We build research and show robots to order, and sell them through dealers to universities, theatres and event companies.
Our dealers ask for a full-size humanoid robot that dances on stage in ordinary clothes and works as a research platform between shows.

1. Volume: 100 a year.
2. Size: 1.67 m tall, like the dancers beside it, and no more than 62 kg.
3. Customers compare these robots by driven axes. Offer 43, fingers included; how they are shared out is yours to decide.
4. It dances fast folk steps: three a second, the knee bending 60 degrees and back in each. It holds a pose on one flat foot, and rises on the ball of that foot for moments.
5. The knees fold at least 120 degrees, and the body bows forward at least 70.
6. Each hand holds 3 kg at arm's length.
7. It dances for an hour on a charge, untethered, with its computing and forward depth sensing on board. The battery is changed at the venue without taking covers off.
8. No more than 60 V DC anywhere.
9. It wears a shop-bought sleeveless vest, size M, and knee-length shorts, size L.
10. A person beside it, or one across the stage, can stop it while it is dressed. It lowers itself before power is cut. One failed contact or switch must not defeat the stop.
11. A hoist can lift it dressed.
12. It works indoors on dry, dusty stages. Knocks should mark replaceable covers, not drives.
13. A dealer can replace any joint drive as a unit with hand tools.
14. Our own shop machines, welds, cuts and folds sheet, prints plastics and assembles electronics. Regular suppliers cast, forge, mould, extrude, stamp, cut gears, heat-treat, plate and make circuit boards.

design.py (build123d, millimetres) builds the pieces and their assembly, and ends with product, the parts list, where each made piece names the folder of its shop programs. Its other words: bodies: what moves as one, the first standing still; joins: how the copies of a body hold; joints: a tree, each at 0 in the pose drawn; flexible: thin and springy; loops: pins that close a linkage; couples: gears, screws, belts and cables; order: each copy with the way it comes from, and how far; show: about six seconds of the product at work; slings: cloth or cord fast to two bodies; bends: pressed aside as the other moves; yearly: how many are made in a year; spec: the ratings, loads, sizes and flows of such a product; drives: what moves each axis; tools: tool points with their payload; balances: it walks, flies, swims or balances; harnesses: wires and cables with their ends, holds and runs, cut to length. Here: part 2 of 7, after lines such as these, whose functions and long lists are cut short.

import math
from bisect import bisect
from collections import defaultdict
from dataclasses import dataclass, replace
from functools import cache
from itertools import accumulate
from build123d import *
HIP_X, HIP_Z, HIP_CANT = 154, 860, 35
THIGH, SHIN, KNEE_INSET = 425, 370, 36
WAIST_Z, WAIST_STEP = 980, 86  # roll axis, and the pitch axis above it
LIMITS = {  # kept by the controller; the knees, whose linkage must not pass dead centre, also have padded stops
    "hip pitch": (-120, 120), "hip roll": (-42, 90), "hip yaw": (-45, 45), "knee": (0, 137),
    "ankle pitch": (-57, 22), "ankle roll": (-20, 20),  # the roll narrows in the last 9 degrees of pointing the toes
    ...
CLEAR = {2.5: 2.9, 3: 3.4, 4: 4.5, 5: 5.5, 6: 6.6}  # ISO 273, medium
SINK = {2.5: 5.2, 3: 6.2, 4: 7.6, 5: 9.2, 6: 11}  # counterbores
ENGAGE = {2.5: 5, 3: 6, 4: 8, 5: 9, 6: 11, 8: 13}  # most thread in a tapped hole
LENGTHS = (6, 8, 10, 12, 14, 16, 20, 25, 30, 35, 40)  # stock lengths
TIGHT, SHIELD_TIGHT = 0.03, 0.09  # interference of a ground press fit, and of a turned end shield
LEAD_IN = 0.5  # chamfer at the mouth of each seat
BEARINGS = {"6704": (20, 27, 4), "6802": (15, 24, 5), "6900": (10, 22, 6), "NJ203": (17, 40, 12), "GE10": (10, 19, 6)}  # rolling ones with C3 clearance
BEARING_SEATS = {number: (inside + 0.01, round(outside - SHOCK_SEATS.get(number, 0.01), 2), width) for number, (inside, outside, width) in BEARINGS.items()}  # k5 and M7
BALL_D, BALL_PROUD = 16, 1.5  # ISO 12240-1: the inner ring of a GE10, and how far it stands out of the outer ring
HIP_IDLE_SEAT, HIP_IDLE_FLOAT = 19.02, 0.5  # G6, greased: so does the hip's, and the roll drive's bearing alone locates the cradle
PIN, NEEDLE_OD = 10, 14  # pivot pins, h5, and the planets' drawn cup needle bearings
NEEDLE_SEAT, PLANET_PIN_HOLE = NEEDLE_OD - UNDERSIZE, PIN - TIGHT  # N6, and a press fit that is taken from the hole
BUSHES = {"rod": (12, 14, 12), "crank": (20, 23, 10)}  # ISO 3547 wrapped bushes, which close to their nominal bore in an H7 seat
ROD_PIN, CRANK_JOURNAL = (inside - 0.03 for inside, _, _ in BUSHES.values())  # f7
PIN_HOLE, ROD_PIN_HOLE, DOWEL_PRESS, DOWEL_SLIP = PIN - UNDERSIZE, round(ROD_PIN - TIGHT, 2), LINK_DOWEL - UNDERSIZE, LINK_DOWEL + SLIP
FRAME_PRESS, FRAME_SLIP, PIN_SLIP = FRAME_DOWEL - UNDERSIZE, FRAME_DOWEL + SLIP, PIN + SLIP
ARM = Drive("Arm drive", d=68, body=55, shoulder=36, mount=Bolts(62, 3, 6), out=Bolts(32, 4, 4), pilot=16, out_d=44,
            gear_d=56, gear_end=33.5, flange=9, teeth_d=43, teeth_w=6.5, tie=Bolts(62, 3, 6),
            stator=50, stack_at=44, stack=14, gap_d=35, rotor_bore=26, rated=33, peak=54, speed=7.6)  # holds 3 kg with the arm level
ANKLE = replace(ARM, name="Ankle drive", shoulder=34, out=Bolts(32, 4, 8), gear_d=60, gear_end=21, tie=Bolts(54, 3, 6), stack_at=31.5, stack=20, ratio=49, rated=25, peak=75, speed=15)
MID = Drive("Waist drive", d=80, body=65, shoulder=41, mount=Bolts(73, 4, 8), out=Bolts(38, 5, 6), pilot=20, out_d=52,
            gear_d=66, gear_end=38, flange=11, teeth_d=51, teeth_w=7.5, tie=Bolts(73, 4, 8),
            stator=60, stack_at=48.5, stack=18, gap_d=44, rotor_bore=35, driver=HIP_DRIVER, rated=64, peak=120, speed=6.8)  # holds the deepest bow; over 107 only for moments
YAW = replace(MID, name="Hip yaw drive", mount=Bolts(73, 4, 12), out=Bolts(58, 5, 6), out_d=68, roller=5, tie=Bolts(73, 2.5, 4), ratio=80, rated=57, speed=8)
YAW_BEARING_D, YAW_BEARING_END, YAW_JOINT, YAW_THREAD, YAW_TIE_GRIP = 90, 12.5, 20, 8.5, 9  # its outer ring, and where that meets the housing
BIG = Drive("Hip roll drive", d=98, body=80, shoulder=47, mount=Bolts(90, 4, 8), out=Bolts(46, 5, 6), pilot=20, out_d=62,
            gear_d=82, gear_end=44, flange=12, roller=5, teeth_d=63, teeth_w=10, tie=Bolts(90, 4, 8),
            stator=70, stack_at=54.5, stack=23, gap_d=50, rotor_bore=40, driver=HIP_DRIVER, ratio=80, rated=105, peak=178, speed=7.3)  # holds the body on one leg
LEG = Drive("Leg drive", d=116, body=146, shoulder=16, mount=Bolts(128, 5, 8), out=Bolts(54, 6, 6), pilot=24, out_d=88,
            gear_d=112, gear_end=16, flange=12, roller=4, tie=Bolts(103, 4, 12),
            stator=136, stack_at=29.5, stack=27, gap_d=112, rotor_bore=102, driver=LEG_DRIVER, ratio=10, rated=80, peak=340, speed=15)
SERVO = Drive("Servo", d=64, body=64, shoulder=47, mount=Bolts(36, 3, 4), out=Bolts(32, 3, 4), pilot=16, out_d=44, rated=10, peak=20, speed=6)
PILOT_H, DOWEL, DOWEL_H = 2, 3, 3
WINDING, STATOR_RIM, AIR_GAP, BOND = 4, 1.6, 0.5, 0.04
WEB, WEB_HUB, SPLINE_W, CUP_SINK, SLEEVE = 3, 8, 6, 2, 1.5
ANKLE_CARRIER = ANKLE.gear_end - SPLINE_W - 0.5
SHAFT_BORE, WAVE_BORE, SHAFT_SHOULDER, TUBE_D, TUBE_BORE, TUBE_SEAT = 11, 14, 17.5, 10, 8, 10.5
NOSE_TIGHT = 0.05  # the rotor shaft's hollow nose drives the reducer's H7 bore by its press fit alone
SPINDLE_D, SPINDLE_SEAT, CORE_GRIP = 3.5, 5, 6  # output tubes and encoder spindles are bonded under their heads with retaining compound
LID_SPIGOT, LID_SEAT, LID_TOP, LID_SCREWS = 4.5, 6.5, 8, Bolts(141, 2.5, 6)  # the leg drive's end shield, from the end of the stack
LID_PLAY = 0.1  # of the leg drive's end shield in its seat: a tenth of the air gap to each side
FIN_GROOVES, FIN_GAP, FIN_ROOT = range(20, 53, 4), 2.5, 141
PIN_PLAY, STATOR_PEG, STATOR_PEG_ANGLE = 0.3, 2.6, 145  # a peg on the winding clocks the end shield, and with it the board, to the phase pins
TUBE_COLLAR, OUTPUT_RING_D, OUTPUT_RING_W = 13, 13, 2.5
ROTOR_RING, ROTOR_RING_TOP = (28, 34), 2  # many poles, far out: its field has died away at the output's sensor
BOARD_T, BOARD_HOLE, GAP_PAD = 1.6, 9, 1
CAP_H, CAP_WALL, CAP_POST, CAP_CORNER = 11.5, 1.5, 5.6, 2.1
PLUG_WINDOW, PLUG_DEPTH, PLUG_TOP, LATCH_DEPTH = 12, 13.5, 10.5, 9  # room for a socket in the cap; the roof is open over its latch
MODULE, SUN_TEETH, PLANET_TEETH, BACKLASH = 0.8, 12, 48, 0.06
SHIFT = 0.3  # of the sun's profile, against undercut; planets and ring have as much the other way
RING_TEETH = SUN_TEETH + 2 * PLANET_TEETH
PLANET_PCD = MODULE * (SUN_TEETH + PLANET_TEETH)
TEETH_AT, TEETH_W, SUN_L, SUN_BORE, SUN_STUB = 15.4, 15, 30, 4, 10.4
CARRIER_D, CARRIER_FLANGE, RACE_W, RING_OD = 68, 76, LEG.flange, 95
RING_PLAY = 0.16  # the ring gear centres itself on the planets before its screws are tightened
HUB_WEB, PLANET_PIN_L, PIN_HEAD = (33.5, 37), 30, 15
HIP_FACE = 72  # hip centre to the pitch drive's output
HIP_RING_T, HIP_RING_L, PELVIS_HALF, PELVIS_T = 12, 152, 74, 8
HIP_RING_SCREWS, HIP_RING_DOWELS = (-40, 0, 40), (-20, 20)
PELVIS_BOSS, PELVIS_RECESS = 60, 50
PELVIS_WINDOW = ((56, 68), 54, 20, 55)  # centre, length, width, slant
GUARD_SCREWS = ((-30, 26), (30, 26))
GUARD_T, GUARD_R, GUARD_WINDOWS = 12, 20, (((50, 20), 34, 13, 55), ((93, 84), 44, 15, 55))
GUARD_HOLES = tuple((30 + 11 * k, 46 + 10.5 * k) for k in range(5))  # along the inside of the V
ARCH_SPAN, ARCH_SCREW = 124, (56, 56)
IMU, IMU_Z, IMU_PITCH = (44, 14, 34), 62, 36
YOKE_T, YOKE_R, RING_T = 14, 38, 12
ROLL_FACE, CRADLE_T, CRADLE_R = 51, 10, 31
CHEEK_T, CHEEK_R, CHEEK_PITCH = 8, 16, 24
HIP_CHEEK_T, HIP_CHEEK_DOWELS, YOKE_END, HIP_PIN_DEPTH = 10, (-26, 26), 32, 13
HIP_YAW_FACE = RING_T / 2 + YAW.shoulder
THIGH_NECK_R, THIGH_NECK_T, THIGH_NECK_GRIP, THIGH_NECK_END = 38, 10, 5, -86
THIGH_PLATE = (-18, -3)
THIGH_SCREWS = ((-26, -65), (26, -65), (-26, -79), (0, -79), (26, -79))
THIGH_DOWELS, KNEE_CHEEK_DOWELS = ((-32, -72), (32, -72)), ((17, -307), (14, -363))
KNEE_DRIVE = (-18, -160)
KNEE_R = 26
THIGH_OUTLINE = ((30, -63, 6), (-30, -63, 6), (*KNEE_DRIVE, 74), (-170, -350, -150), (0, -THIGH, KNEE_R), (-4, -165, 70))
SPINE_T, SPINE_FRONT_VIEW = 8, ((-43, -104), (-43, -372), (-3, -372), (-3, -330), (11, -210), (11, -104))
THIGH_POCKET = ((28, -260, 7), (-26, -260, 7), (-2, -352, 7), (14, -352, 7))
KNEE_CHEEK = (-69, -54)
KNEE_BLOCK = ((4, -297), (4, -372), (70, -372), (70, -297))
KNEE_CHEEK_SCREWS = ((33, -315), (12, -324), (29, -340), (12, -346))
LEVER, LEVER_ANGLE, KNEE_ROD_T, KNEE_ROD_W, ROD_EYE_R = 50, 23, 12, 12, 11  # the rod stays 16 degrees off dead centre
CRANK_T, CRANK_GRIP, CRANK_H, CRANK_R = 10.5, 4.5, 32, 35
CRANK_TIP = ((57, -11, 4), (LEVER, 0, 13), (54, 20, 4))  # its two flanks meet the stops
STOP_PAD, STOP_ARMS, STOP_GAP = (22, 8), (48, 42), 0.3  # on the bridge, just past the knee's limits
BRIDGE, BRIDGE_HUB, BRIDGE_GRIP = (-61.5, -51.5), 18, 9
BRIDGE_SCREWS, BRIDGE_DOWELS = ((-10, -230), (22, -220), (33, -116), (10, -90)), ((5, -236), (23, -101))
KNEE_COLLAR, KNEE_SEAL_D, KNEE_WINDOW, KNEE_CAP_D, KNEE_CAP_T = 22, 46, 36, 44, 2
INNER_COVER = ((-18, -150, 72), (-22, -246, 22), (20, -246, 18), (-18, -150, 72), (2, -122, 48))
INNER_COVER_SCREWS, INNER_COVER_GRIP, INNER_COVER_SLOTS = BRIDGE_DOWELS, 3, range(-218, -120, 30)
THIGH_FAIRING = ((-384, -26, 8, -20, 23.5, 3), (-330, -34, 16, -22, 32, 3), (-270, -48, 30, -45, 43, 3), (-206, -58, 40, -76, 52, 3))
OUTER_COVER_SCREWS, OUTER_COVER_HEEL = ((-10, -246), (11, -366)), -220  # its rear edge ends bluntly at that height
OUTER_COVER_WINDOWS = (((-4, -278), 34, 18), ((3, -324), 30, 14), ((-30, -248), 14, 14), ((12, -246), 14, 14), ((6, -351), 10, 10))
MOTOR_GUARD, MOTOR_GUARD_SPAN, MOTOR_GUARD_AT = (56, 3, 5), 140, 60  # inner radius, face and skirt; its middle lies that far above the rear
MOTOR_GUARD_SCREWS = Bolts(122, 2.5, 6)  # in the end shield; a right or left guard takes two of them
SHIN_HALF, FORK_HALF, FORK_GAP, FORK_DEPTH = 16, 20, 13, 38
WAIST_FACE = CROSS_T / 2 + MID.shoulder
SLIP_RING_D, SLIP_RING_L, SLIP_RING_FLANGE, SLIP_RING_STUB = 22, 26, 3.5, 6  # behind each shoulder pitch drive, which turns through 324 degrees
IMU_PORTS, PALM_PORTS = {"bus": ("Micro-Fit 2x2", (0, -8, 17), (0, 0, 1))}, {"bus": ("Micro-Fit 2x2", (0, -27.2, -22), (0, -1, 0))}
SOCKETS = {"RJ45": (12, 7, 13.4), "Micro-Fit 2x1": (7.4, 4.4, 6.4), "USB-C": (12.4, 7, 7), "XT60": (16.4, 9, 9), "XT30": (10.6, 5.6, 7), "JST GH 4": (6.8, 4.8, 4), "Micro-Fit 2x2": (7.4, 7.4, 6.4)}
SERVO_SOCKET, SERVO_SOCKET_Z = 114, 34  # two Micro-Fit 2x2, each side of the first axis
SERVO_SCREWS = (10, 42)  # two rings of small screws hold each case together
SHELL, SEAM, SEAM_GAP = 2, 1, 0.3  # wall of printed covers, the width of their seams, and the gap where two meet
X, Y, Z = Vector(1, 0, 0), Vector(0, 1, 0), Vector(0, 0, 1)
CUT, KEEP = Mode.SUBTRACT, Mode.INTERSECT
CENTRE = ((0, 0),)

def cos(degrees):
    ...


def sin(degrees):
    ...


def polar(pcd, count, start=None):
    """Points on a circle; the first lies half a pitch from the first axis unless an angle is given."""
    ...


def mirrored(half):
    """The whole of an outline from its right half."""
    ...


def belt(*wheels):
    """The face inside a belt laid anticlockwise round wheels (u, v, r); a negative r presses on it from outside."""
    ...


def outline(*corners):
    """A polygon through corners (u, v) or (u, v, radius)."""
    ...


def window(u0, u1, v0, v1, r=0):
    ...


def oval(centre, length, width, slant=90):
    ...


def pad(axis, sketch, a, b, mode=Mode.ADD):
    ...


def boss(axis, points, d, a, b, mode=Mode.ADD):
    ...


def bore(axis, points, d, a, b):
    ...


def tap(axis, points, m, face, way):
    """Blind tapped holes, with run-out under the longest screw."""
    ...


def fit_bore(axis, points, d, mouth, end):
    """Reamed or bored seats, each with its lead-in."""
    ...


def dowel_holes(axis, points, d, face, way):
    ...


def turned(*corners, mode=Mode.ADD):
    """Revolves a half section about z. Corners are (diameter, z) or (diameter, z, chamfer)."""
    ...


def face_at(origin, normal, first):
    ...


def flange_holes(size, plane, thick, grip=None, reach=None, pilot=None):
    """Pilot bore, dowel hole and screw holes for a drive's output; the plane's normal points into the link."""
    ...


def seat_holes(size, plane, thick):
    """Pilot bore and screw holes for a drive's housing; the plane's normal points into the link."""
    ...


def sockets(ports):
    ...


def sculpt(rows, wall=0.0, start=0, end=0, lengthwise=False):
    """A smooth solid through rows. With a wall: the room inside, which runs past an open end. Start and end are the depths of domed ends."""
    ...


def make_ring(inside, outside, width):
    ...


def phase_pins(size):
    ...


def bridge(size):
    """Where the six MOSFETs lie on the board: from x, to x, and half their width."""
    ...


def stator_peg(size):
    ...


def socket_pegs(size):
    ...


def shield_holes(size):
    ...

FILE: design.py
def rotor_seats(size):
    """Diameter and ends of the ground seats: wave generator, front and rear bearing."""
    journal, step = BEARING_SEATS["6802"][0], size.gear_end + 1.1
    return (WAVE_BORE + NOSE_TIGHT, size.gear_end - SPLINE_W, step), (journal, step, size.gear_end + 6), (journal, size.stack_end + 1, size.stack_end + 8)


def make_rotor_shaft(size):
    """Hollow; the wave generator is pressed on its nose up to the front bearing, and the magnet ring is bonded against its collar."""
    (nose_d, nose, step), (journal, _, front), (_, rear, end) = rotor_seats(size)
    seat = size.rotor_bore - BOND
    with BuildPart() as shaft:
        turned((SHAFT_BORE, nose), (nose_d, nose, 0.3), (nose_d, step), (journal, step),
               (journal, front), (SHAFT_SHOULDER, front), (SHAFT_SHOULDER, size.stack_at - 2), (seat + 2, size.stack_at - 2), (seat + 2, size.stack_at), (seat, size.stack_at),
               (seat, size.stack_end, 0.3), (SHAFT_SHOULDER, size.stack_end), (SHAFT_SHOULDER, rear), (journal, rear), (journal, end, 0.3), (SHAFT_BORE, end))
    return shaft.part


def core_seat(d):
    """Diameter and ends of the seat of an output tube or encoder spindle."""
    return d - BOND, -PILOT_H, CORE_GRIP - PILOT_H


def make_output_tube(size):
    """Turns with the output: it brings the joint's angle back to the board, and shields cables from the rotor. Its collar stops on the flange's pilot."""
    end, face, (seat, collar, step) = size.board_at - 0.5, -PILOT_H - 1, core_seat(TUBE_SEAT)
    with BuildPart() as tube:
        turned((TUBE_BORE, face, 0.8), (TUBE_COLLAR, face), (TUBE_COLLAR, collar), (seat, collar), (seat, step), (TUBE_D, step + 1), (TUBE_D, end, 0.3), (TUBE_BORE, end, 0.4))
    return tube.part


def make_rotor_encoder_ring(inside, drop):
    """A narrow magnet ring on a steel hub, which stops on the rear bearing's inner ring. z runs from the board's underside."""
    (small, large), top = ROTOR_RING, -ROTOR_RING_TOP
    with BuildPart() as ring:
        turned((inside, -drop), (inside + 2, -drop), (inside + 2, top - 2), (large, top - 2), (large, top), (small, top), (small, top - 1.4), (inside, top - 1.4))
    return ring.part


def make_stator(size):
    """Slotted lamination stack. z runs from its front face."""
    slots, tooth_tip, yoke = (36 if size is LEG else 18), size.gap_d / 2 + 1, size.stator / 2 - 2.5
    with BuildPart() as stator:
        with BuildSketch():
            Circle((size.stator - BOND) / 2)
            Circle(size.gap_d / 2, mode=CUT)
            with PolarLocations((tooth_tip + yoke) / 2, slots):
                Rectangle(yoke - tooth_tip, 1.6 * size.gap_d / slots, mode=CUT)
        extrude(amount=size.stack)
    return stator.part


def make_winding(size):
    """Potted coils in the slots, their two heads, and three phase pins that reach the driver board."""
    slots, tooth_tip, yoke = (36 if size is LEG else 18), size.gap_d / 2 + 1, size.stator / 2 - 2.5
    end, pins = size.stack + WINDING, phase_pins(size)
    (x, y), rim = pins[-1], size.driver.pin / 2 + 0.6
    with BuildPart() as winding:
        with BuildSketch():
            with PolarLocations((tooth_tip + yoke) / 2, slots):
                Rectangle(yoke - tooth_tip, 1.6 * size.gap_d / slots)
        extrude(amount=size.stack)
        for z in (-WINDING, size.stack):
            turned((size.gap_d + 1, z), (size.stator - 2 * STATOR_RIM, z), (size.stator - 2 * STATOR_RIM, z + WINDING), (size.gap_d + 1, z + WINDING))
        pad("z", window(min(-size.gap_d / 2 - 2, x - rim), x + rim, -y - rim, y + rim), end - 1, end)
        boss("z", stator_peg(size), STATOR_PEG, end, size.board_at - size.stack_at - 0.5)
        boss("z", pins, size.driver.pin, end, size.board_at - size.stack_at + BOARD_T + 0.5)
    return winding.part


def make_magnet_ring(size):
    return make_ring(size.rotor_bore, size.gap_d - 2 * AIR_GAP, size.stack)


def output_face(size, depth):
    """Pilot, dowel and tapped holes of a bought output flange."""
    turned((0, -PILOT_H), (size.pilot - BOND, -PILOT_H, 0.4), (size.pilot - BOND, 0), (0, 0))
    boss("z", [(size.out.pcd / 2, 0)], DOWEL, -DOWEL_H, 0)
    bore("z", polar(size.out.pcd, size.out.count), size.out.m, 0, depth)


def tie_holes(size, end):
    bore("z", polar(size.tie.pcd, size.tie.count, 0), CLEAR[size.tie.m], 0, end)
    bore("z", polar(size.tie.pcd, size.tie.count, 0), SINK[size.tie.m], 0, tie_seat(size))


def tie_face(size):
    """The face of the housing that the gear set's screws go into."""
    return size.gear_end if size in (LEG, ANKLE) else size.flange + 1


def tie_seat(size):
    """Depth of the heads of the screws that hold the gear set, for a stock length."""
    reach = tie_face(size) + ENGAGE[size.tie.m]
    return reach - max(n for n in LENGTHS if reach - n >= 1 + size.tie.m)


def race_groove(size):
    """Middle and depth of a crossed roller bearing's V race."""
    return (size.flange + 3) / 2, round(size.roller * sin(45), 1)


def outer_race(size):
    """Corners of an outer ring's bore, from its back to the seal's recess."""
    inside, (mid, groove) = size.out_d + 0.1, race_groove(size)
    return (inside, size.flange), (inside, mid + groove), (inside + 2 * groove, mid), (inside, mid - groove), (inside, 3), (inside + 2.9, 3), (inside + 2.9, 1)


def spline_sleeve(size, face):
    """Corners of the sleeve that pilots a strain wave unit in its housing and carries the circular spline."""
    outside, inside, end = size.gear_d - BOND, size.gear_d - 2 * SLEEVE, size.gear_end - size.teeth_w
    return (outside, face), (outside, end), (inside, end), (inside, size.flange + 0.2), (size.out_d + 0.1, size.flange + 0.2)


def make_output_bearing_outer(size):
    """Flanged outer ring of a strain wave unit's crossed roller bearing."""
    nose, face = size.out_d + 2 * race_groove(size)[1] + 7, tie_face(size)
    with BuildPart() as ring:
        turned((nose, 1, 0.5), (nose, tie_seat(size)), (size.d, tie_seat(size)), (size.d, face), *spline_sleeve(size, face), *outer_race(size)[1:])
        bore("z", polar(size.tie.pcd, size.tie.count, 0), CLEAR[size.tie.m], 0, face)
    return ring.part


def make_leg_bearing_outer():
    """Bolted outer ring of the leg drive's crossed roller bearing."""
    with BuildPart() as ring:
        turned((LEG.gear_d - BOND, 1), (LEG.gear_d - BOND, RACE_W), *outer_race(LEG))
        tie_holes(LEG, RACE_W)
    return ring.part


def make_yaw_bearing_outer():
    """The large outer ring of the hip yaw; its back is tapped for the cradle's screws."""
    with BuildPart() as ring:
        turned((YAW_BEARING_D, 1, 0.5), (YAW_BEARING_D, YAW_BEARING_END, 0.5), (YAW.d, YAW_BEARING_END), (YAW.d, YAW_JOINT), *spline_sleeve(YAW, YAW_JOINT), *outer_race(YAW)[1:])
        bore("z", polar(YAW.mount.pcd, YAW.mount.count), YAW.mount.m, YAW_JOINT - YAW_THREAD, YAW_JOINT)
        bore("z", polar(YAW.tie.pcd, YAW.tie.count, 0), YAW.tie.m, YAW_JOINT - YAW_THREAD, YAW_JOINT)
    return ring.part


def make_output_bearing_inner(size):
    """Inner ring with its row of rollers; on the strain wave drives it is the output flange."""
    race, inside, (mid, groove) = size.flange, CARRIER_D if size is LEG else 0, race_groove(size)
    with BuildPart() as ring:
        turned((inside, 0), (size.out_d, 0), (size.out_d, mid - groove), (size.out_d + 2 * groove, mid), (size.out_d, mid + groove), (size.out_d, race), (inside, race))
        if size is not LEG:
            output_face(size, race - 0.8)
            bore("z", CENTRE, TUBE_SEAT, -PILOT_H, race)
            bore("z", CENTRE, 0.6 * size.teeth_d, race - CUP_SINK, race)
    return ring.part


def make_lip_seal(size):
    """Comes in the output bearing; its lip is drawn as the inner ring presses it back."""
    with BuildPart() as seal:
        turned((size.out_d + 0.04, 1), (size.out_d + 3, 1), (size.out_d + 3, 3), (size.out_d + 1.6, 3))
    return seal.part


def make_circular_spline(size):
    inside, outside, front = size.teeth_d + 0.1, size.gear_d - BOND, size.gear_end - size.teeth_w
    with BuildPart() as ring:
        turned((inside, front), (outside, front), (outside, size.gear_end - 0.1, 0.4), (inside, size.gear_end - 0.1))
    return ring.part


def make_flexspline(size):
    floor, rim = size.flange - CUP_SINK, size.gear_end - 0.5
    with BuildPart() as cup:
        turned((12, floor), (0.6 * size.teeth_d, floor), (0.6 * size.teeth_d, floor + 3), (size.teeth_d, floor + 3), (size.teeth_d, rim),
               (size.teeth_d - 1.4, rim), (size.teeth_d - 1.4, floor + 3.7), (12, floor + 3.7))
    return cup.part


def make_gear_input(d):
    """Wave generator, or the first sun's hub. Its collar clamps the front rotor bearing's inner ring against the shaft's shoulder."""
    with BuildPart() as hub:
        turned((WAVE_BORE, 0), (d, 0), (d, SPLINE_W - 0.5), (SHAFT_SHOULDER, SPLINE_W - 0.5), (SHAFT_SHOULDER, SPLINE_W + 1), (WAVE_BORE, SPLINE_W + 1))
    return hub.part


def make_wave_generator(size):
    return make_gear_input(size.teeth_d - 1.5)


def make_ankle_gear_case():
    """Ring gear and output bearing of the bought planetary gearbox: two stages of 7 to 1, suns of 12 in a ring of 72."""
    with BuildPart() as case:
        turned((ANKLE.out_d + 0.1, 1), (ANKLE.gear_d - BOND, 1), (ANKLE.gear_d - BOND, ANKLE.gear_end), (24.1, ANKLE.gear_end), (24.1, ANKLE_CARRIER + 0.1),
               (ANKLE.out_d + 3.1, ANKLE_CARRIER + 0.1), (ANKLE.out_d + 3.1, 6.9), (ANKLE.out_d + 0.1, 6.9))
        tie_holes(ANKLE, ANKLE.gear_end)
    return case.part


def make_ankle_gear_carrier():
    with BuildPart() as carrier:
        turned((0, 0), (ANKLE.out_d, 0), (ANKLE.out_d, 7), (ANKLE.out_d + 3, 7), (ANKLE.out_d + 3, ANKLE_CARRIER), (0, ANKLE_CARRIER))
        output_face(ANKLE, 9)
        bore("z", CENTRE, SPINDLE_SEAT, -PILOT_H, ANKLE_CARRIER)
    return carrier.part


def make_driver_board(size):
    with BuildPart() as board:
        boss("z", CENTRE, size.driver.d, 0, BOARD_T)
        if size is not LEG:
            bore("z", CENTRE, BOARD_HOLE, 0, BOARD_T)
        bore("z", size.cap_screws, 2.7, 0, BOARD_T)
        bore("z", phase_pins(size), size.driver.pin + PIN_PLAY, 0, BOARD_T)
        bore("z", socket_pegs(size), 3, 0, BOARD_T)
    return board.part


def cap_blank(size):
    """The cap as turned; on the hollow drives it has a cable hole."""
    d = size.driver.d + 4.6
    middle = [(0, CAP_H), (0, 0)] if size is LEG else [(BOARD_HOLE, CAP_H, 0.6), (BOARD_HOLE, 0)]
    with BuildPart() as blank:
        turned((d, 0), (d, CAP_H, 1.5), *middle)
    return blank.part


def cap_pocket(size, post, block):
    """The room inside the cap at one level: round posts of that width, and round the block if it reaches so far."""
    r, (_, end, half) = (size.driver.d + 1) / 2, bridge(size)
    with BuildSketch() as pocket:
        Circle(r)
        for angle in size.driver.screws:
            add(oval((r - 1, 0), post + 6, post, 0).rotate(Axis.Z, angle), mode=CUT)
        if block:
            add(window(-r - 3, end, -half, half, 1.5), mode=CUT)
        fillet([corner for corner in pocket.vertices() if math.hypot(corner.X, corner.Y) > r - 0.01 and abs(corner.Y) > 0.01], CAP_CORNER)
    return pocket.sketch


def make_drive_cap(size):
    """The driver's heat sink. Its posts clamp the board, a block presses the gap pad on the MOSFETs, and its rim passes their heat to the housing."""
    r, lid = (size.driver.d + 1) / 2, CAP_H - CAP_WALL
    block, collar = BOARD_T + size.driver.fet[2] + GAP_PAD, lid - 3
    with BuildPart() as cap:
        add(cap_blank(size))
        bore("z", CENTRE, 2 * r, 0, BOARD_T)
        pad("z", cap_pocket(size, CAP_POST, False), BOARD_T, block, CUT)
        pad("z", cap_pocket(size, CAP_POST, True), block, collar, CUT)
        pad("z", cap_pocket(size, CAP_POST + 2, True), collar, lid, CUT)
        for angle, columns in size.driver.sockets:
            spoke, side = Plane.XY.rotated((0, 0, angle)), PLUG_WINDOW / 2 + 1.5 * (columns - 2)
            pad(spoke, window(r - PLUG_DEPTH, r + 6, -side, side, CAP_CORNER), 0, PLUG_TOP, CUT)
            pad(spoke, window(r - LATCH_DEPTH, r + 6, -side, side, CAP_CORNER), 0, CAP_H, CUT)
        bore("z", size.cap_screws, CLEAR[2.5], 0, CAP_H)
        bore("z", size.cap_screws, SINK[2.5], CAP_H - 2.5, CAP_H)
    return cap.part


def make_gap_pad(size):
    """Soft sheet 1.5 thick, drawn as the cap squeezes it on the MOSFETs."""
    start, end, half = bridge(size)
    top = BOARD_T + size.driver.fet[2]
    with BuildPart() as sheet:
        pad("z", window(start, end, -half, half, 1.5), top, top + GAP_PAD)
    return sheet.part


def make_slip_ring_case():
    """z runs from the back of the driver's cap, whose screws hold it; the plugs' latches stay free between its three lugs."""
    with BuildPart() as case:
        turned((0, 0), (SLIP_RING_D, 0), (SLIP_RING_D, SLIP_RING_L, 1), (0, SLIP_RING_L))
        for screw in ARM.cap_screws:
            pad("z", belt((0, 0, 8), (*screw, 4)), 0, SLIP_RING_FLANGE)
        bore("z", ARM.cap_screws, CLEAR[2.5], 0, SLIP_RING_FLANGE)
        bore("z", CENTRE, TUBE_BORE, 0, SLIP_RING_FLANGE)
        bore("z", CENTRE, 12.1, SLIP_RING_FLANGE - 0.1, SLIP_RING_L - 2.9)
    return case.part


def make_slip_ring_rotor():
    """Its stub is bonded in the drive's output tube, so that the leads turn with the arm."""
    stub, tip = TUBE_BORE - 0.1, -CAP_H - SLIP_RING_STUB
    with BuildPart() as rotor:
        turned((0, tip), (stub, tip, 0.4), (stub, SLIP_RING_FLANGE), (12, SLIP_RING_FLANGE), (12, SLIP_RING_L - 3), (0, SLIP_RING_L - 3))
    return rotor.part


# ================================================================ planetary leg drive
@cache
def gear_outline(teeth, shift, thin, tip=1.0, root=1.25):
    """Involute teeth of 20 degrees, the first on the x axis; thin comes off each tooth's thickness."""
    pitch = MODULE * teeth / 2
    base, top, bottom = pitch * cos(20), pitch + (tip + shift) * MODULE, pitch - (root - shift) * MODULE
    thick = MODULE * (math.pi / 2 + 2 * shift * math.tan(math.radians(20))) - thin

    def flank(r, side, k):
        roll = math.acos(min(base / r, 1))
        half = thick / (2 * pitch) + math.tan(math.radians(20)) - math.radians(20) - math.tan(roll) + roll
        angle = 2 * math.pi * k / teeth + side * half
        return r * math.cos(angle), r * math.sin(angle)

    low = max(base, bottom)
    with BuildSketch() as sketch:
        with BuildLine():
            for k in range(teeth):
                for side in (-1, 1):
                    ThreePointArc(*[flank(r, side, k) for r in (low, (low + top) / 2, top)])
                    if low > bottom:
                        Line(flank(bottom, side, k), flank(low, side, k))
                Line(flank(top, -1, k), flank(top, 1, k))
                Line(flank(bottom, 1, k), flank(bottom, -1, k + 1))
        make_face()
    return sketch.sketch


def ring_gear_gaps():
    return gear_outline(RING_TEETH, -SHIFT, -BACKLASH, tip=1.25, root=0.9)


def sun_spline():
    return gear_outline(SUN_TEETH, SHIFT, BACKLASH + TIGHT, tip=0.3, root=1.0)


def lid_screws():
    return polar(LID_SCREWS.pcd, LID_SCREWS.count, 0)


def make_leg_drive_housing():
    """The nose pilots in the link; the wall behind it carries the ring gear and the mounting screws. Fins ring the stator."""
    wall, end, room = LEG.stack_at - WINDING - 0.5, LEG.stack_end + LID_SEAT, LEG.stator - 2
    fins = [corner for z in FIN_GROOVES for corner in ((LEG.body, z), (FIN_ROOT, z), (FIN_ROOT, z + FIN_GAP), (LEG.body, z + FIN_GAP))]
    with BuildPart() as housing:
        turned((LEG.gear_d, 3, 0.4), (LEG.d - 3 * BOND, 3, 0.6), (LEG.d - 3 * BOND, LEG.shoulder), (LEG.body, LEG.shoulder, 0.8), *fins, (LEG.body, end, 0.3),
               (LEG.stator, end, 0.3), (LEG.stator, LEG.stack_at), (room, LEG.stack_at), (room, wall),
               (RING_OD + 1, wall), (RING_OD + 1, LEG.gear_end, 0.4), (LEG.gear_d, LEG.gear_end))
        bore("z", polar(LEG.tie.pcd, LEG.tie.count, 0), LEG.tie.m, LEG.gear_end, wall)
        bore("z", polar(LEG.mount.pcd, LEG.mount.count), LEG.mount.m, LEG.shoulder, wall)
        tap("z", lid_screws(), LID_SCREWS.m, end, -1)
    return housing.part


def motor_guard_screws():
    return polar(MOTOR_GUARD_SCREWS.pcd, MOTOR_GUARD_SCREWS.count)


def make_leg_end_shield():
    """Centred in the stator's seat, and screwed to the housing's rim. z runs from the end of the stator stack."""
    spigot, top, bearing = LEG.stator - LID_PLAY, LEG.board_at - LEG.stack_end, BEARING_SEATS["6704"][1]
    board, room = LEG.driver.d, ROTOR_RING[1] + 1
    with BuildPart() as shield:
        turned((bearing, -9, 0.3), (40, -9), (40, LID_SPIGOT), (spigot, LID_SPIGOT, 0.3), (spigot, LID_SEAT), (LEG.body, LID_SEAT), (LEG.body, LID_TOP, 0.5),
               (board + 5, LID_TOP), (board + 5, top), (board - 15, top), (board - 15, 7), (room, 7), (room, 5),
               (bearing, 5, 0.3), (bearing, 1), (round(bearing) - 2, 1), (round(bearing) - 2, -5), (bearing, -5))
        shield_holes(LEG)
        bore("z", lid_screws(), CLEAR[LID_SCREWS.m], LID_SEAT, LID_TOP)
        bore("z", motor_guard_screws(), MOTOR_GUARD_SCREWS.m, LID_SPIGOT, LID_TOP)
    return shield.part


def make_rotor_hub():
    """A drum that reaches over the ring gear; the sun's teeth run on into its splined bore."""
    front, back = HUB_WEB
    seat, inside, journal = LEG.rotor_bore - BOND, RING_OD + 2, BEARING_SEATS["6704"][0]
    start, collar, end, pilot = LEG.stack_at - 2, LEG.stack_end - 9, LEG.stack_end + 6.6, MODULE * (SUN_TEETH - 2)
    spline_end = TEETH_AT + SUN_L + 0.6
    with BuildPart() as hub:
        turned((pilot, front, 1), (inside, front), (inside, start), (seat + 2, start), (seat + 2, LEG.stack_at), (seat, LEG.stack_at), (seat, LEG.stack_end, 0.3),
               (inside, LEG.stack_end), (inside, back), (22, back), (22, collar), (journal, collar), (journal, end, 0.3), (15, end), (15, spline_end), (pilot, spline_end))
        pad("z", sun_spline(), front, spline_end, CUT)
        bore("z", polar(62, 6), 20, front, back)
    return hub.part


def sun_blank():
    """The tips are turned down where the teeth serve as a spline; the step stops on the hub's face."""
    tips, step = MODULE * (SUN_TEETH + 2 + 2 * SHIFT), HUB_WEB[0] - TEETH_AT
    with BuildPart() as blank:
        turned((SUN_BORE, 0), (tips - BOND, 0, 0.3), (tips - BOND, step), (SUN_STUB, step), (SUN_STUB, SUN_L, 0.8), (SUN_BORE, SUN_L))
    return blank.part


def make_sun_gear():
    with BuildPart() as sun:
        add(sun_blank())
        pad("z", gear_outline(SUN_TEETH, SHIFT, BACKLASH), 0, SUN_L, KEEP)
    return sun.part


def planet_blank():
    tips = MODULE * (PLANET_TEETH + 2 - 2 * SHIFT) - BOND
    with BuildPart() as blank:
        turned((NEEDLE_SEAT, 0), (tips, 0), (tips, TEETH_W), (NEEDLE_SEAT, TEETH_W, LEAD_IN))
    return blank.part


def make_planet_gear():
    with BuildPart() as planet:
        add(planet_blank())
        pad("z", gear_outline(PLANET_TEETH, -SHIFT, BACKLASH), 0, TEETH_W, KEEP)
    return planet.part


def ring_gear_blank():
    end, tips = TEETH_AT + TEETH_W + 0.6, MODULE * (RING_TEETH - 3)
    with BuildPart() as ring:
        turned((90, RACE_W), (LEG.gear_d - RING_PLAY, RACE_W, 0.3), (LEG.gear_d - RING_PLAY, LEG.gear_end, 0.5), (RING_OD, LEG.gear_end), (RING_OD, end, 0.5),
               (tips, end), (tips, 15), (90, 15))
    return ring.part


def make_ring_gear():
    with BuildPart() as ring:
        add(ring_gear_blank())
        pad("z", ring_gear_gaps(), RACE_W, LEG.stack_end, CUT)
        bore("z", polar(LEG.tie.pcd, LEG.tie.count, 0), CLEAR[LEG.tie.m], RACE_W, LEG.gear_end)
    return ring.part


def output_dowels():
    """These three alone pass the leg drive's peak, at 150 MPa of shear."""
    return polar(LEG.out.pcd, 3, 0)


def make_planet_carrier():
    """Also the output flange: the link's screws clamp the bearing's inner ring against its collar."""
    with BuildPart() as carrier:
        turned((SPINDLE_SEAT, -PILOT_H), (LEG.pilot - BOND, -PILOT_H, 0.4), (LEG.pilot - BOND, 0), (CARRIER_D + TIGHT, 0, 0.5), (CARRIER_D + TIGHT, RACE_W),
               (CARRIER_FLANGE, RACE_W), (CARRIER_FLANGE, TEETH_AT - 0.2), (SPINDLE_SEAT, TEETH_AT - 0.2))
        bore("z", polar(LEG.out.pcd, LEG.out.count), LEG.out.m, 0, TEETH_AT)
        fit_bore("z", polar(PLANET_PCD, 3), PLANET_PIN_HOLE, TEETH_AT - 0.2, 0)
        dowel_holes("z", output_dowels(), DOWEL_PRESS, 0, 1)
    return carrier.part


def make_headed_pin(d, length):
    """Hardened, ground, and pressed in up to its head; z runs from under the head."""
    with BuildPart() as pin:
        turned((0, -length), (d, -length, 0.5), (d, 0), (PIN_HEAD, 0), (PIN_HEAD, 1.5, 0.3), (0, 1.5))
    return pin.part


def make_planet_pin():
    """At the peak it bends to 370 MPa, and bears on its seat in the carrier with 223, under half the yield of 7075."""
    return make_headed_pin(PIN, PLANET_PIN_L)


def make_encoder_spindle(size):
    """Brings the joint's angle back through the suns of a leg or ankle drive. Its shank passes the carrier's bore freely, and its head stops on the pilot."""
    end, face, (seat, head, step) = size.board_at - 0.5, -PILOT_H - 1, core_seat(SPINDLE_SEAT)
    with BuildPart() as spindle:
        turned((0, face), (SPINDLE_SEAT + 2.5, face), (SPINDLE_SEAT + 2.5, head), (seat, head), (seat, step), (SPINDLE_D, step + 2), (SPINDLE_D, end, 0.3), (0, end))
    return spindle.part


# ================================================================ bought servo actuator of wrists and neck
def servo_socket(side):
    out = Vector(cos(SERVO_SOCKET), side * sin(SERVO_SOCKET))
    return face_at(out * SERVO.d / 2 + Z * SERVO_SOCKET_Z, out, Z)

def make_servo_case():
    with BuildPart() as case:
        turned((SERVO.out_d + 0.1, 1), (SERVO.d, 1, 1), (SERVO.d, 14), (SERVO.d - 1, 14.5), (SERVO.d, 15), (SERVO.d, SERVO.shoulder, 1), (SERVO.pilot - BOND, SERVO.shoulder),
               (SERVO.pilot - BOND, SERVO.shoulder + PILOT_H, 0.4), (0, SERVO.shoulder + PILOT_H), (0, 10.1), (SERVO.out_d + 4.1, 10.1), (SERVO.out_d + 4.1, 4.9), (SERVO.out_d + 0.1, 4.9))
        bore("z", CENTRE, TUBE_BORE, 0, SERVO.shoulder + PILOT_H)
        bore("z", polar(SERVO.mount.pcd, SERVO.mount.count), SERVO.mount.m, SERVO.shoulder - 7, SERVO.shoulder)
        w, h, depth = SOCKETS["Micro-Fit 2x2"]
        for side in (-1, 1):
            pad(servo_socket(side), window(-w / 2, w / 2, -h / 2, h / 2), -depth, 1, CUT)
        for angle in range(30, 360, 60):
            for d, sunk in ((4, 0.6), (1.6, 1.8)):
                bore(Plane.YZ.rotated((0, 0, angle)), [(0, z) for z in SERVO_SCREWS], d, SERVO.d / 2 - sunk, SERVO.d)
    return case.part


def make_servo_output():
    with BuildPart() as output:
        turned((0, 0), (SERVO.out_d, 0), (SERVO.out_d, 5), (SERVO.out_d + 4, 5), (SERVO.out_d + 4, 10), (0, 10))
        output_face(SERVO, 7)
        bore("z", CENTRE, TUBE_BORE, -PILOT_H, 10)
    return output.part


# ================================================================ pelvis, from the middle between the hips
def on_hip_ring(u):
    """A point (x, z) in the middle plane of the right hip ring, u from the drive's axis."""
    depth = HIP_FACE + LEG.shoulder - HIP_RING_T / 2
    return HIP_X - depth * cos(HIP_CANT) + u * sin(HIP_CANT), depth * sin(HIP_CANT) + u * cos(HIP_CANT)


def pelvis_screws():
    return mirrored([on_hip_ring(u) for u in HIP_RING_SCREWS])


def pelvis_dowels():
    return mirrored([on_hip_ring(u) for u in HIP_RING_DOWELS])


def arch_screws():
    return [(ARCH_SCREW[0], side * ARCH_SCREW[1]) for side in (-1, 1)]


def make_hip_ring():
    """Seat of a hip pitch drive, whose shoulder lies on z = 0."""
    with BuildPart() as ring:
        pad("z", window(-HIP_RING_L / 2, HIP_RING_L / 2, -PELVIS_HALF, PELVIS_HALF, 28), -HIP_RING_T, 0)
        seat_holes(LEG, face_at((0, 0, 0), -Z, X), HIP_RING_T)
        bore("z", polar(LEG.mount.pcd, LEG.mount.count), SINK[5], -HIP_RING_T, -8)
        bore("z", arch_screws(), 4, -HIP_RING_T, 0)
        for side in (-1, 1):
            tap("y", [(u, -HIP_RING_T / 2) for u in HIP_RING_SCREWS], 5, side * PELVIS_HALF, -side)
            dowel_holes("y", [(u, -HIP_RING_T / 2) for u in HIP_RING_DOWELS], DOWEL_PRESS, side * PELVIS_HALF, -side)
    return ring.part


def pelvis_plate(a, b):
    low, high = on_hip_ring(HIP_RING_SCREWS[0]), on_hip_ring(HIP_RING_SCREWS[-1])
    (x, z), length, width, slant = PELVIS_WINDOW
    pad("y", belt((-low[0], low[1], 7.5), (*low, 7.5), (*high, 7.5), (0, WAIST_Z - HIP_Z, 36), (-high[0], high[1], 7.5)), a, b)
    for side in (-1, 1):
        pad("y", oval((side * x, z), length, width, side * slant), a, b, CUT)
    bore("y", pelvis_screws(), CLEAR[5], a, b)
    bore("y", pelvis_dowels(), DOWEL_SLIP, a, b)
    bore("y", GUARD_SCREWS, 4, a, b)


def make_pelvis_front():
    """Ties the two hip rings into a V; its cup carries the waist roll output."""
    waist = [(0, WAIST_Z - HIP_Z)]
    with BuildPart() as plate:
        pelvis_plate(PELVIS_HALF, PELVIS_HALF + PELVIS_T)
        boss("y", waist, PELVIS_BOSS, WAIST_FACE, PELVIS_HALF)
        bore("y", waist, PELVIS_RECESS, WAIST_FACE + 7, PELVIS_HALF + PELVIS_T)
        flange_holes(MID, face_at((0, WAIST_FACE, WAIST_Z - HIP_Z), Y, Z), 7)
    return plate.part


def make_pelvis_back():
    with BuildPart() as plate:
        pelvis_plate(-PELVIS_HALF - PELVIS_T, -PELVIS_HALF)
        bore("y", [(0, WAIST_Z - HIP_Z)], PELVIS_RECESS, -PELVIS_HALF - PELVIS_T, 0)
        bore("y", mirrored([(IMU_PITCH / 2, IMU_Z)]), 3, -PELVIS_HALF - PELVIS_T, 0)
    return plate.part


def guard_tip(u=66):
    x, z = on_hip_ring(u)
    return x - 9, z + 8, GUARD_R


def make_pelvis_guard():
    """V-shaped bumper on the front plate; y runs from the plate's face."""
    tips = mirrored([guard_tip(-72), guard_tip()])
    with BuildPart() as guard:
        pad("y", belt(*tips[:2], (0, 66, -26), *tips[2:], (0, -34, -20)), 0, GUARD_T)
        fillet(guard.faces().sort_by(Axis.Y)[-1].edges(), 5)
        for (x, z), length, width, slant in GUARD_WINDOWS:
            for side in (-1, 1):
                pad("y", oval((side * x, z), length, width, side * slant), 0, GUARD_T, CUT)
        bore("y", mirrored(GUARD_HOLES), 5, 0, GUARD_T)
        bore("y", pelvis_screws(), 11, 0, 6)
        bore("y", GUARD_SCREWS, CLEAR[4], 0, GUARD_T)
        bore("y", GUARD_SCREWS, SINK[4], 6, GUARD_T)
    return guard.part


def make_hip_arch():
    """Bumper over the top of a hip pitch motor, in the hip ring's frame."""
    r = LEG.body / 2 + 1
    with BuildPart() as arch:
        revolve(Plane.XZ.rotated((0, 0, -ARCH_SPAN / 2)) * outline((r, 0), (r + 13, 0, 3), (r + 15, 20, 30), (r + 9, 40, 5), (r, 40)), Axis.Z, ARCH_SPAN)
        for angle in (-22, 22):
            pad(Plane.YZ.rotated((0, 0, angle)), oval((0, 21), 38, 18, 0), r - 8, r + 20, CUT)
        bore("z", arch_screws(), CLEAR[4], 0, 40)
        bore("z", arch_screws(), SINK[4], 5, 40)
        pad("z", window(0, 2 * r, 0.5 - PELVIS_HALF, PELVIS_HALF - 0.5), 0, 40, KEEP)
    return arch.part


def make_inertial_unit():
    w, t, h = IMU
    with BuildPart() as unit:
        pad("y", window(-w / 2, w / 2, -h / 2, h / 2, 3), -3, 0)
        pad("y", window(-14, 14, -h / 2, h / 2, 2), -t, 0)
        bore("y", mirrored([(IMU_PITCH / 2, 0)]), CLEAR[3], -t, 0)
        sockets(IMU_PORTS)
    return unit.part


# ================================================================ hip, from its centre
def hip_cheek_dowels():
    return [(YOKE_T / 2 - HIP_FACE, z) for z in HIP_CHEEK_DOWELS]


def make_hip_yoke():
    """Turns on the pitch drive (along -x) and holds the roll drive behind the hip."""
    seat = -ROLL_FACE - BIG.shoulder
    back, inner = seat - RING_T, YOKE_T - HIP_FACE
    with BuildPart() as yoke:
        pad("x", belt((back, -YOKE_R, 0), (0, 0, YOKE_R), (ROLL_FACE, -YOKE_END, 0), (ROLL_FACE, YOKE_END, 0), (0, 0, YOKE_R), (back, YOKE_R, 0)), -HIP_FACE, inner)
        pad("y", belt((0, 0, BIG.d / 2 + 1), (inner, YOKE_R, 0), (inner, -YOKE_R, 0)), back, seat)
        pad("z", outline((-HIP_FACE, back), (inner + 11, back), (inner + 11, seat), (inner, seat, 10.2), (inner, seat + 11), (-HIP_FACE, seat + 11)), -YOKE_R, YOKE_R)
        flange_holes(LEG, face_at((-HIP_FACE, 0, 0), X, Y), YOKE_T, grip=7.5)
        seat_holes(BIG, face_at((0, seat, 0), -Y, X), RING_T)
        pad("x", oval((-62, 0), 44, 32), -HIP_FACE, inner, CUT)
        tap("y", [(YOKE_T / 2 - HIP_FACE, side * CHEEK_PITCH / 2) for side in (-1, 1)], 6, ROLL_FACE, -1)
        dowel_holes("y", hip_cheek_dowels(), DOWEL_PRESS, ROLL_FACE, -1)
    return yoke.part


def cheek_screws(reach):
    return [(reach, side * CHEEK_PITCH / 2) for side in (-1, 1)]


def make_hip_cheek():
    """Carries the cradle's idle end on a GE10. The hip pitch's peak puts 3 kN on that, and 4 kN on each dowel."""
    (_, outside, width), reach = BEARINGS["GE10"], HIP_FACE - YOKE_T / 2
    pins = [(reach, v) for v in HIP_CHEEK_DOWELS]
    with BuildPart() as cheek:
        pad("z", belt((0, 0, CHEEK_R), *[(*p, YOKE_T / 2) for p in pins]), 0, HIP_CHEEK_T)
        pad("z", belt((24, 0, 6), (reach - 17, -12, 6), (reach - 17, 12, 6)), 0, HIP_CHEEK_T, CUT)
        fit_bore("z", CENTRE, HIP_IDLE_SEAT, 0, BALL_PROUD + width + HIP_IDLE_FLOAT)
        bore("z", CENTRE, outside - 3, 0, HIP_CHEEK_T)
        bore("z", cheek_screws(reach), CLEAR[6], 0, HIP_CHEEK_T)
        fit_bore("z", pins, DOWEL_SLIP, 0, HIP_CHEEK_T)
    return cheek.part


def make_hip_cradle():
    """Turns on the roll drive and holds the yaw drive upright in the hip's centre."""
    inner, chord = CRADLE_T - ROLL_FACE, math.sqrt(CRADLE_R ** 2 - RING_T ** 2 / 4)
    with BuildPart() as cradle:
        pad("z", belt((0, 0, YAW.d / 2 + 1), (8, ROLL_FACE - 0.5, 0), (-8, ROLL_FACE - 0.5, 0), (0, 0, YAW.d / 2 + 1), (-chord, inner, 0), (chord, inner, 0)), -RING_T / 2, RING_T / 2)
        pad("y", belt((-chord, -RING_T / 2, 0), (0, 0, CRADLE_R - 0.2), (chord, -RING_T / 2, 0), (chord, RING_T / 2, 0), (0, 0, CRADLE_R - 0.2), (-chord, RING_T / 2, 0)), -ROLL_FACE, inner)
        pad("y", window(-8, 8, -9, 9), -inner + 1, ROLL_FACE - 0.5)
        flange_holes(BIG, face_at((0, -ROLL_FACE, 0), Y, X), 5, grip=5, reach=CRADLE_T)
        seat_holes(YAW, face_at((0, 0, -RING_T / 2), Z, Y), RING_T)
        fit_bore("y", CENTRE, PIN_HOLE, ROLL_FACE - 0.5, ROLL_FACE - HIP_PIN_DEPTH - 0.5)
    return cradle.part


# ================================================================ thigh, from the hip centre
def make_thigh_neck():
    top, flat = -HIP_YAW_FACE, THIGH_PLATE[1]
    with BuildPart() as neck:
        boss("z", CENTRE, 2 * THIGH_NECK_R, THIGH_NECK_END, top)
        pad("z", window(-50, flat, -50, 50), THIGH_NECK_END, top - THIGH_NECK_T, CUT)
        flange_holes(YAW, face_at((0, 0, top), -Z, Y), THIGH_NECK_GRIP, grip=THIGH_NECK_GRIP, reach=top - THIGH_NECK_END)
        tap("x", THIGH_SCREWS, 6, flat, 1)
        dowel_holes("x", THIGH_DOWELS, DOWEL_PRESS, flat, 1)
    return neck.part


def knee_stops():
    """The seats of the pads that the crank meets with the knee straight and fully bent, in the side view: the first axis along the seat, the second out of it."""
    seats = []
    for (_, v, r), arm, bend, way in zip(CRANK_TIP[::2], STOP_ARMS, LIMITS["knee"], (-1, 1)):
        seats.append(Pos(*KNEE_DRIVE) * Rot(0, 0, -90 - LEVER_ANGLE - bend) * Pos(arm, -v - way * (r + STOP_GAP + STOP_PAD[1])) * Rot(0, 0, 90 - 90 * way))
    return seats


def make_stop_pad(width):
    """Takes 4 MPa while the robot rests in a full crouch; at the drive's peak 12 MPa, or 18 with the knee straight."""
    length, thick = STOP_PAD
    with BuildPart() as block:
        pad("z", window(-length / 2, length / 2, 0, thick), -width / 2, width / 2)
    return block.part


def make_crank_bridge():
    """Spans the knee drive on two dowelled feet. It carries the crank's outer journal, up to 13.5 kN, and on its feet the knee's stops."""
    (top, under), sole, half = BRIDGE, THIGH_PLATE[0], STOP_PAD[0] / 2
    seats = [[(*tuple((seat * Pos(u, -3)).position)[:2], 3) for u in (half + 1, -half - 1)] for seat in knee_stops()]
    bosses = [[(*BRIDGE_SCREWS[2 * k], 8), (*pin, 9), (*BRIDGE_SCREWS[2 * k + 1], 8)] for k, pin in enumerate(BRIDGE_DOWELS)]
    with BuildPart() as bridge_plate:
        pad("x", belt((*KNEE_DRIVE, BRIDGE_HUB), seats[0][1], *bosses[0], (KNEE_DRIVE[0] + 90, KNEE_DRIVE[1] - 10, -58), *bosses[1], seats[1][0]), top, under)
        for seat, round_screws in zip(seats, bosses):
            pad("x", belt(*seat, *round_screws), under, sole)
        bore("x", [KNEE_DRIVE], LEG.out_d + 4, sole - 2, sole)
        fit_bore("x", [KNEE_DRIVE], BUSHES["crank"][1], under, top)
        bore("x", BRIDGE_SCREWS, CLEAR[6], top, sole)
        bore("x", BRIDGE_SCREWS, SINK[6], top, sole - BRIDGE_GRIP)
        dowel_holes("x", BRIDGE_DOWELS, PIN_SLIP, sole, -1)
        tap("x", INNER_COVER_SCREWS, 3, top, 1)
    return bridge_plate.part


def make_thigh_frame():
    """One plate from hip to knee, with the knee drive's seat, a spine down its front and a block for the inner cheek."""
    inner, outer = THIGH_PLATE
    side_view = belt(*THIGH_OUTLINE)
    _, bearing, width = BEARING_SEATS["NJ203"]
    with BuildPart() as frame:
        pad("x", side_view, -50, 20)
        pad("x", Pos(-SPINE_T, 0) * side_view, -50, 20, CUT)
        pad("y", outline(*SPINE_FRONT_VIEW), 0, 80, KEEP)
        pad("x", side_view & outline(*KNEE_BLOCK), KNEE_CHEEK[1], inner)
        pad("x", side_view, inner, outer)
        fillet(frame.edges().filter_by(Axis.X).sort_by_distance((inner - 12, 34, KNEE_BLOCK[0][1]))[0], 6.2)
        pad("x", belt(*THIGH_POCKET), inner + 4, outer, CUT)
        seat_holes(LEG, face_at((outer, *KNEE_DRIVE), -X, Y), outer - inner)
        bore("x", THIGH_SCREWS, CLEAR[6], inner, outer)
        bore("x", THIGH_SCREWS, SINK[6], inner, inner + 6)
        bore("x", [(KNEE_DRIVE[0] + u, KNEE_DRIVE[1] + v) for u, v in polar(LEG.mount.pcd, LEG.mount.count)], SINK[5], inner, outer - 8)
        fit_bore("x", [(0, -THIGH)], bearing, inner, inner + width)
        bore("x", [(0, -THIGH)], KNEE_WINDOW, inner, outer)
        tap("x", KNEE_CHEEK_SCREWS, 6, KNEE_CHEEK[1], 1)
        dowel_holes("x", KNEE_CHEEK_DOWELS, PIN_HOLE, KNEE_CHEEK[1], 1)
        dowel_holes("x", THIGH_DOWELS, DOWEL_SLIP, outer, -1)
        dowel_holes("x", BRIDGE_DOWELS, PIN_HOLE, inner, 1)
        bore("x", BRIDGE_SCREWS, 6, inner, outer)
        bore("x", OUTER_COVER_SCREWS, 3, inner, outer)
    return frame.part


def make_knee_cheek():
    """Takes half the rod's force; its two dowels alone pass that on, with under 8 kN each at the drive's peak."""
    outer, inner = KNEE_CHEEK
    _, bearing, width = BEARING_SEATS["NJ203"]
    with BuildPart() as cheek:
        pad("x", belt((0, -THIGH, KNEE_R), (23, -316, 20)), outer, inner)
        fit_bore("x", [(0, -THIGH)], bearing, inner, inner - width)
        bore("x", [(0, -THIGH)], KNEE_WINDOW, outer, inner)
        bore("x", KNEE_CHEEK_SCREWS, CLEAR[6], outer, inner)
        bore("x", KNEE_CHEEK_SCREWS, SINK[6], outer, inner - 9)
        dowel_holes("x", KNEE_CHEEK_DOWELS, PIN_SLIP, inner, -1)
    return cheek.part


def make_knee_cap():
    """Shuts a knee bearing's grease in from outside, and is set with sealant; z runs out from the link's face."""
    with BuildPart() as cap:
        turned((0, -1.7), (KNEE_WINDOW - BOND, -1.7, 0.3), (KNEE_WINDOW - BOND, 0), (KNEE_CAP_D, 0), (KNEE_CAP_D, KNEE_CAP_T, 0.5), (0, KNEE_CAP_T))
        bore("z", polar(26, 6), 7, KNEE_CAP_T - 1.5, KNEE_CAP_T)
    return cap.part


def make_knee_seal():
    """Sits on the collar beside the shin; its lip, drawn as it is pressed back, runs on the link's face round the bearing."""
    with BuildPart() as seal:
        turned((KNEE_COLLAR, 0), (KNEE_SEAL_D - 6, 0), (KNEE_SEAL_D, 2), (KNEE_SEAL_D - 2, 2), (KNEE_SEAL_D - 6, 1), (KNEE_COLLAR, 1))
    return seal.part


def make_inner_thigh_cover():
    """Windowed lid over the knee crank, screwed to its bridge."""
    wall = 2.5
    with BuildPart() as cover:
        pad("x", belt(*INNER_COVER), -68, -45)
        fillet(cover.faces().sort_by(Axis.X)[0].edges(), 14)
        with BuildPart(mode=CUT) as room:
            pad("x", belt(*[(y, z, r - wall) for y, z, r in INNER_COVER]), wall - 68, -45)
            fillet(room.faces().sort_by(Axis.X)[0].edges(), 14 - wall)
            bore("x", INNER_COVER_SCREWS, 12, -68, BRIDGE[0])
        for centre, length, width in (((6, -128), 48, 30), ((-44, -128), 44, 28), ((10, -188), 50, 22), ((-36, -188), 46, 28), ((-16, -238), 24, 18)):
            pad("x", oval(centre, length, width), -70, -60, CUT)
        for z in INNER_COVER_SLOTS:
            pad("y", oval((-57, z), 12, 3, 0), 20, 70, CUT)
        bore("x", INNER_COVER_SCREWS, CLEAR[3], -70, 0)
        bore("x", INNER_COVER_SCREWS, SINK[3], -70, BRIDGE[0] - INNER_COVER_GRIP)
    return cover.part


def make_outer_thigh_cover():
    """Fairing from the knee motor down to the knee."""
    face = THIGH_PLATE[1]
    with BuildPart() as cover:
        add(sculpt(THIGH_FAIRING))
        with BuildPart(mode=CUT):
            add(sculpt(THIGH_FAIRING, SHELL))
            bore("x", OUTER_COVER_SCREWS, 9.5, face - 1, 60)
        pad("x", window(-100, 100, -400, -200), face, 60, KEEP)
        pad("x", Pos(-SPINE_T - 0.5, 0) * belt(*THIGH_OUTLINE), face, 60, KEEP)
        bore("x", [KNEE_DRIVE], LEG.body + 2, face, 60)
        pad("x", window(-100, KNEE_DRIVE[0], OUTER_COVER_HEEL, -200), face, 60, CUT)
        for centre, length, width in OUTER_COVER_WINDOWS:
            pad("x", oval(centre, length, width), face, 60, CUT)
        bore("x", OUTER_COVER_SCREWS, CLEAR[3], face, 60)
        bore("x", OUTER_COVER_SCREWS, SINK[3], face + 5, 60)
    return cover.part


def make_knee_motor_guard():
    """Dark, pierced bumper over the upper rear rim of the knee drive, whose screws stay in reach. z runs from the end shield's face."""
    (inside, thick, skirt), r = MOTOR_GUARD, LEG.body / 2 + 0.3
    profile = outline((inside, 0), (r, 0), (r, -skirt), (r + SHELL, -skirt), (r + SHELL, thick, thick), (inside, thick, 1.5))  # low, under the cables
    with BuildPart() as guard:
        revolve(Plane.XZ.rotated((0, 0, -MOTOR_GUARD_SPAN / 2)) * profile, Axis.Z, MOTOR_GUARD_SPAN)
        bore("z", lid_screws(), SINK[LID_SCREWS.m], 0, thick)
        bore("z", motor_guard_screws(), CLEAR[MOTOR_GUARD_SCREWS.m], 0, thick)
        bore("z", polar(inside + r, 2 * LID_SCREWS.count), 11, 0, thick)
    return guard.part


def crank_journal():
    """Diameter and ends."""
    return CRANK_JOURNAL, CRANK_H, THIGH_PLATE[1] - LEG.shoulder - BRIDGE[0]


def make_knee_crank():
    """Two webs hold the rod's pin, and the outer one has a journal in the bridge. z runs from the knee drive's output face; the pin is parallel to it, out on the x axis."""
    slot, (journal, _, end) = KNEE_ROD_T + 1, crank_journal()
    with BuildPart() as crank:
        pad("z", belt((0, 0, CRANK_R), (36, -21.2, -6.2), *CRANK_TIP, (30, 30.2, -6.2)), 0, CRANK_T)
        pad("z", belt((0, 0, 13), (23.4, -14, -6.2), (36, -11, 4), *CRANK_TIP, (26, 20, 4)), CRANK_T, CRANK_H)
        turned((0, CRANK_H), (journal, CRANK_H), (journal, end, LEAD_IN), (0, end))
        pad("y", oval((LEVER - 2, CRANK_T + slot / 2), 2 * LEVER, slot, 0), -LEVER, ROD_EYE_R + 0.5, CUT)
        pad("y", window(-LEVER, LEVER, CRANK_T, CRANK_T + slot), -LEVER, -5, CUT)
        flange_holes(LEG, Plane.XY, CRANK_T, grip=CRANK_GRIP, reach=CRANK_H, pilot=PILOT_H + 2)
        fit_bore("z", [(LEVER, 0)], ROD_PIN_HOLE, CRANK_H, 0)
    return crank.part


def make_rod_pin():
    return make_headed_pin(ROD_PIN, CRANK_H)


def knee_rod_length():
    return math.hypot(KNEE_DRIVE[0], THIGH + KNEE_DRIVE[1])


def make_knee_rod():
    """Closes a parallelogram with crank, thigh and shin. At the drive's peak it carries 15 kN with the knee straight and 24.5 kN fully bent:
    half its buckling load, 170 MPa in its bushes, 540 MPa in its hardened pins, and 86% of the knee bearings' static rating."""
    length, half = knee_rod_length(), KNEE_ROD_W / 2 + 30
    with BuildPart() as rod:
        pad("z", belt((0, 0, ROD_EYE_R), (24, -half, -30), (length - 24, -half, -30), (length, 0, ROD_EYE_R), (length - 24, half, -30), (24, half, -30)), 0, KNEE_ROD_T)
        fit_bore("z", [(0, 0), (length, 0)], BUSHES["rod"][1], KNEE_ROD_T, 0)
    return rod.part


def knee_journals():
    """Diameter and ends of the ground lengths, on each side of the collar."""
    d, _, width = BEARING_SEATS["NJ203"]
    half = SHIN_HALF + 2 + width + 1
    return (d, -half, SHIN_HALF), (d, SHIN_HALF + 2, half)
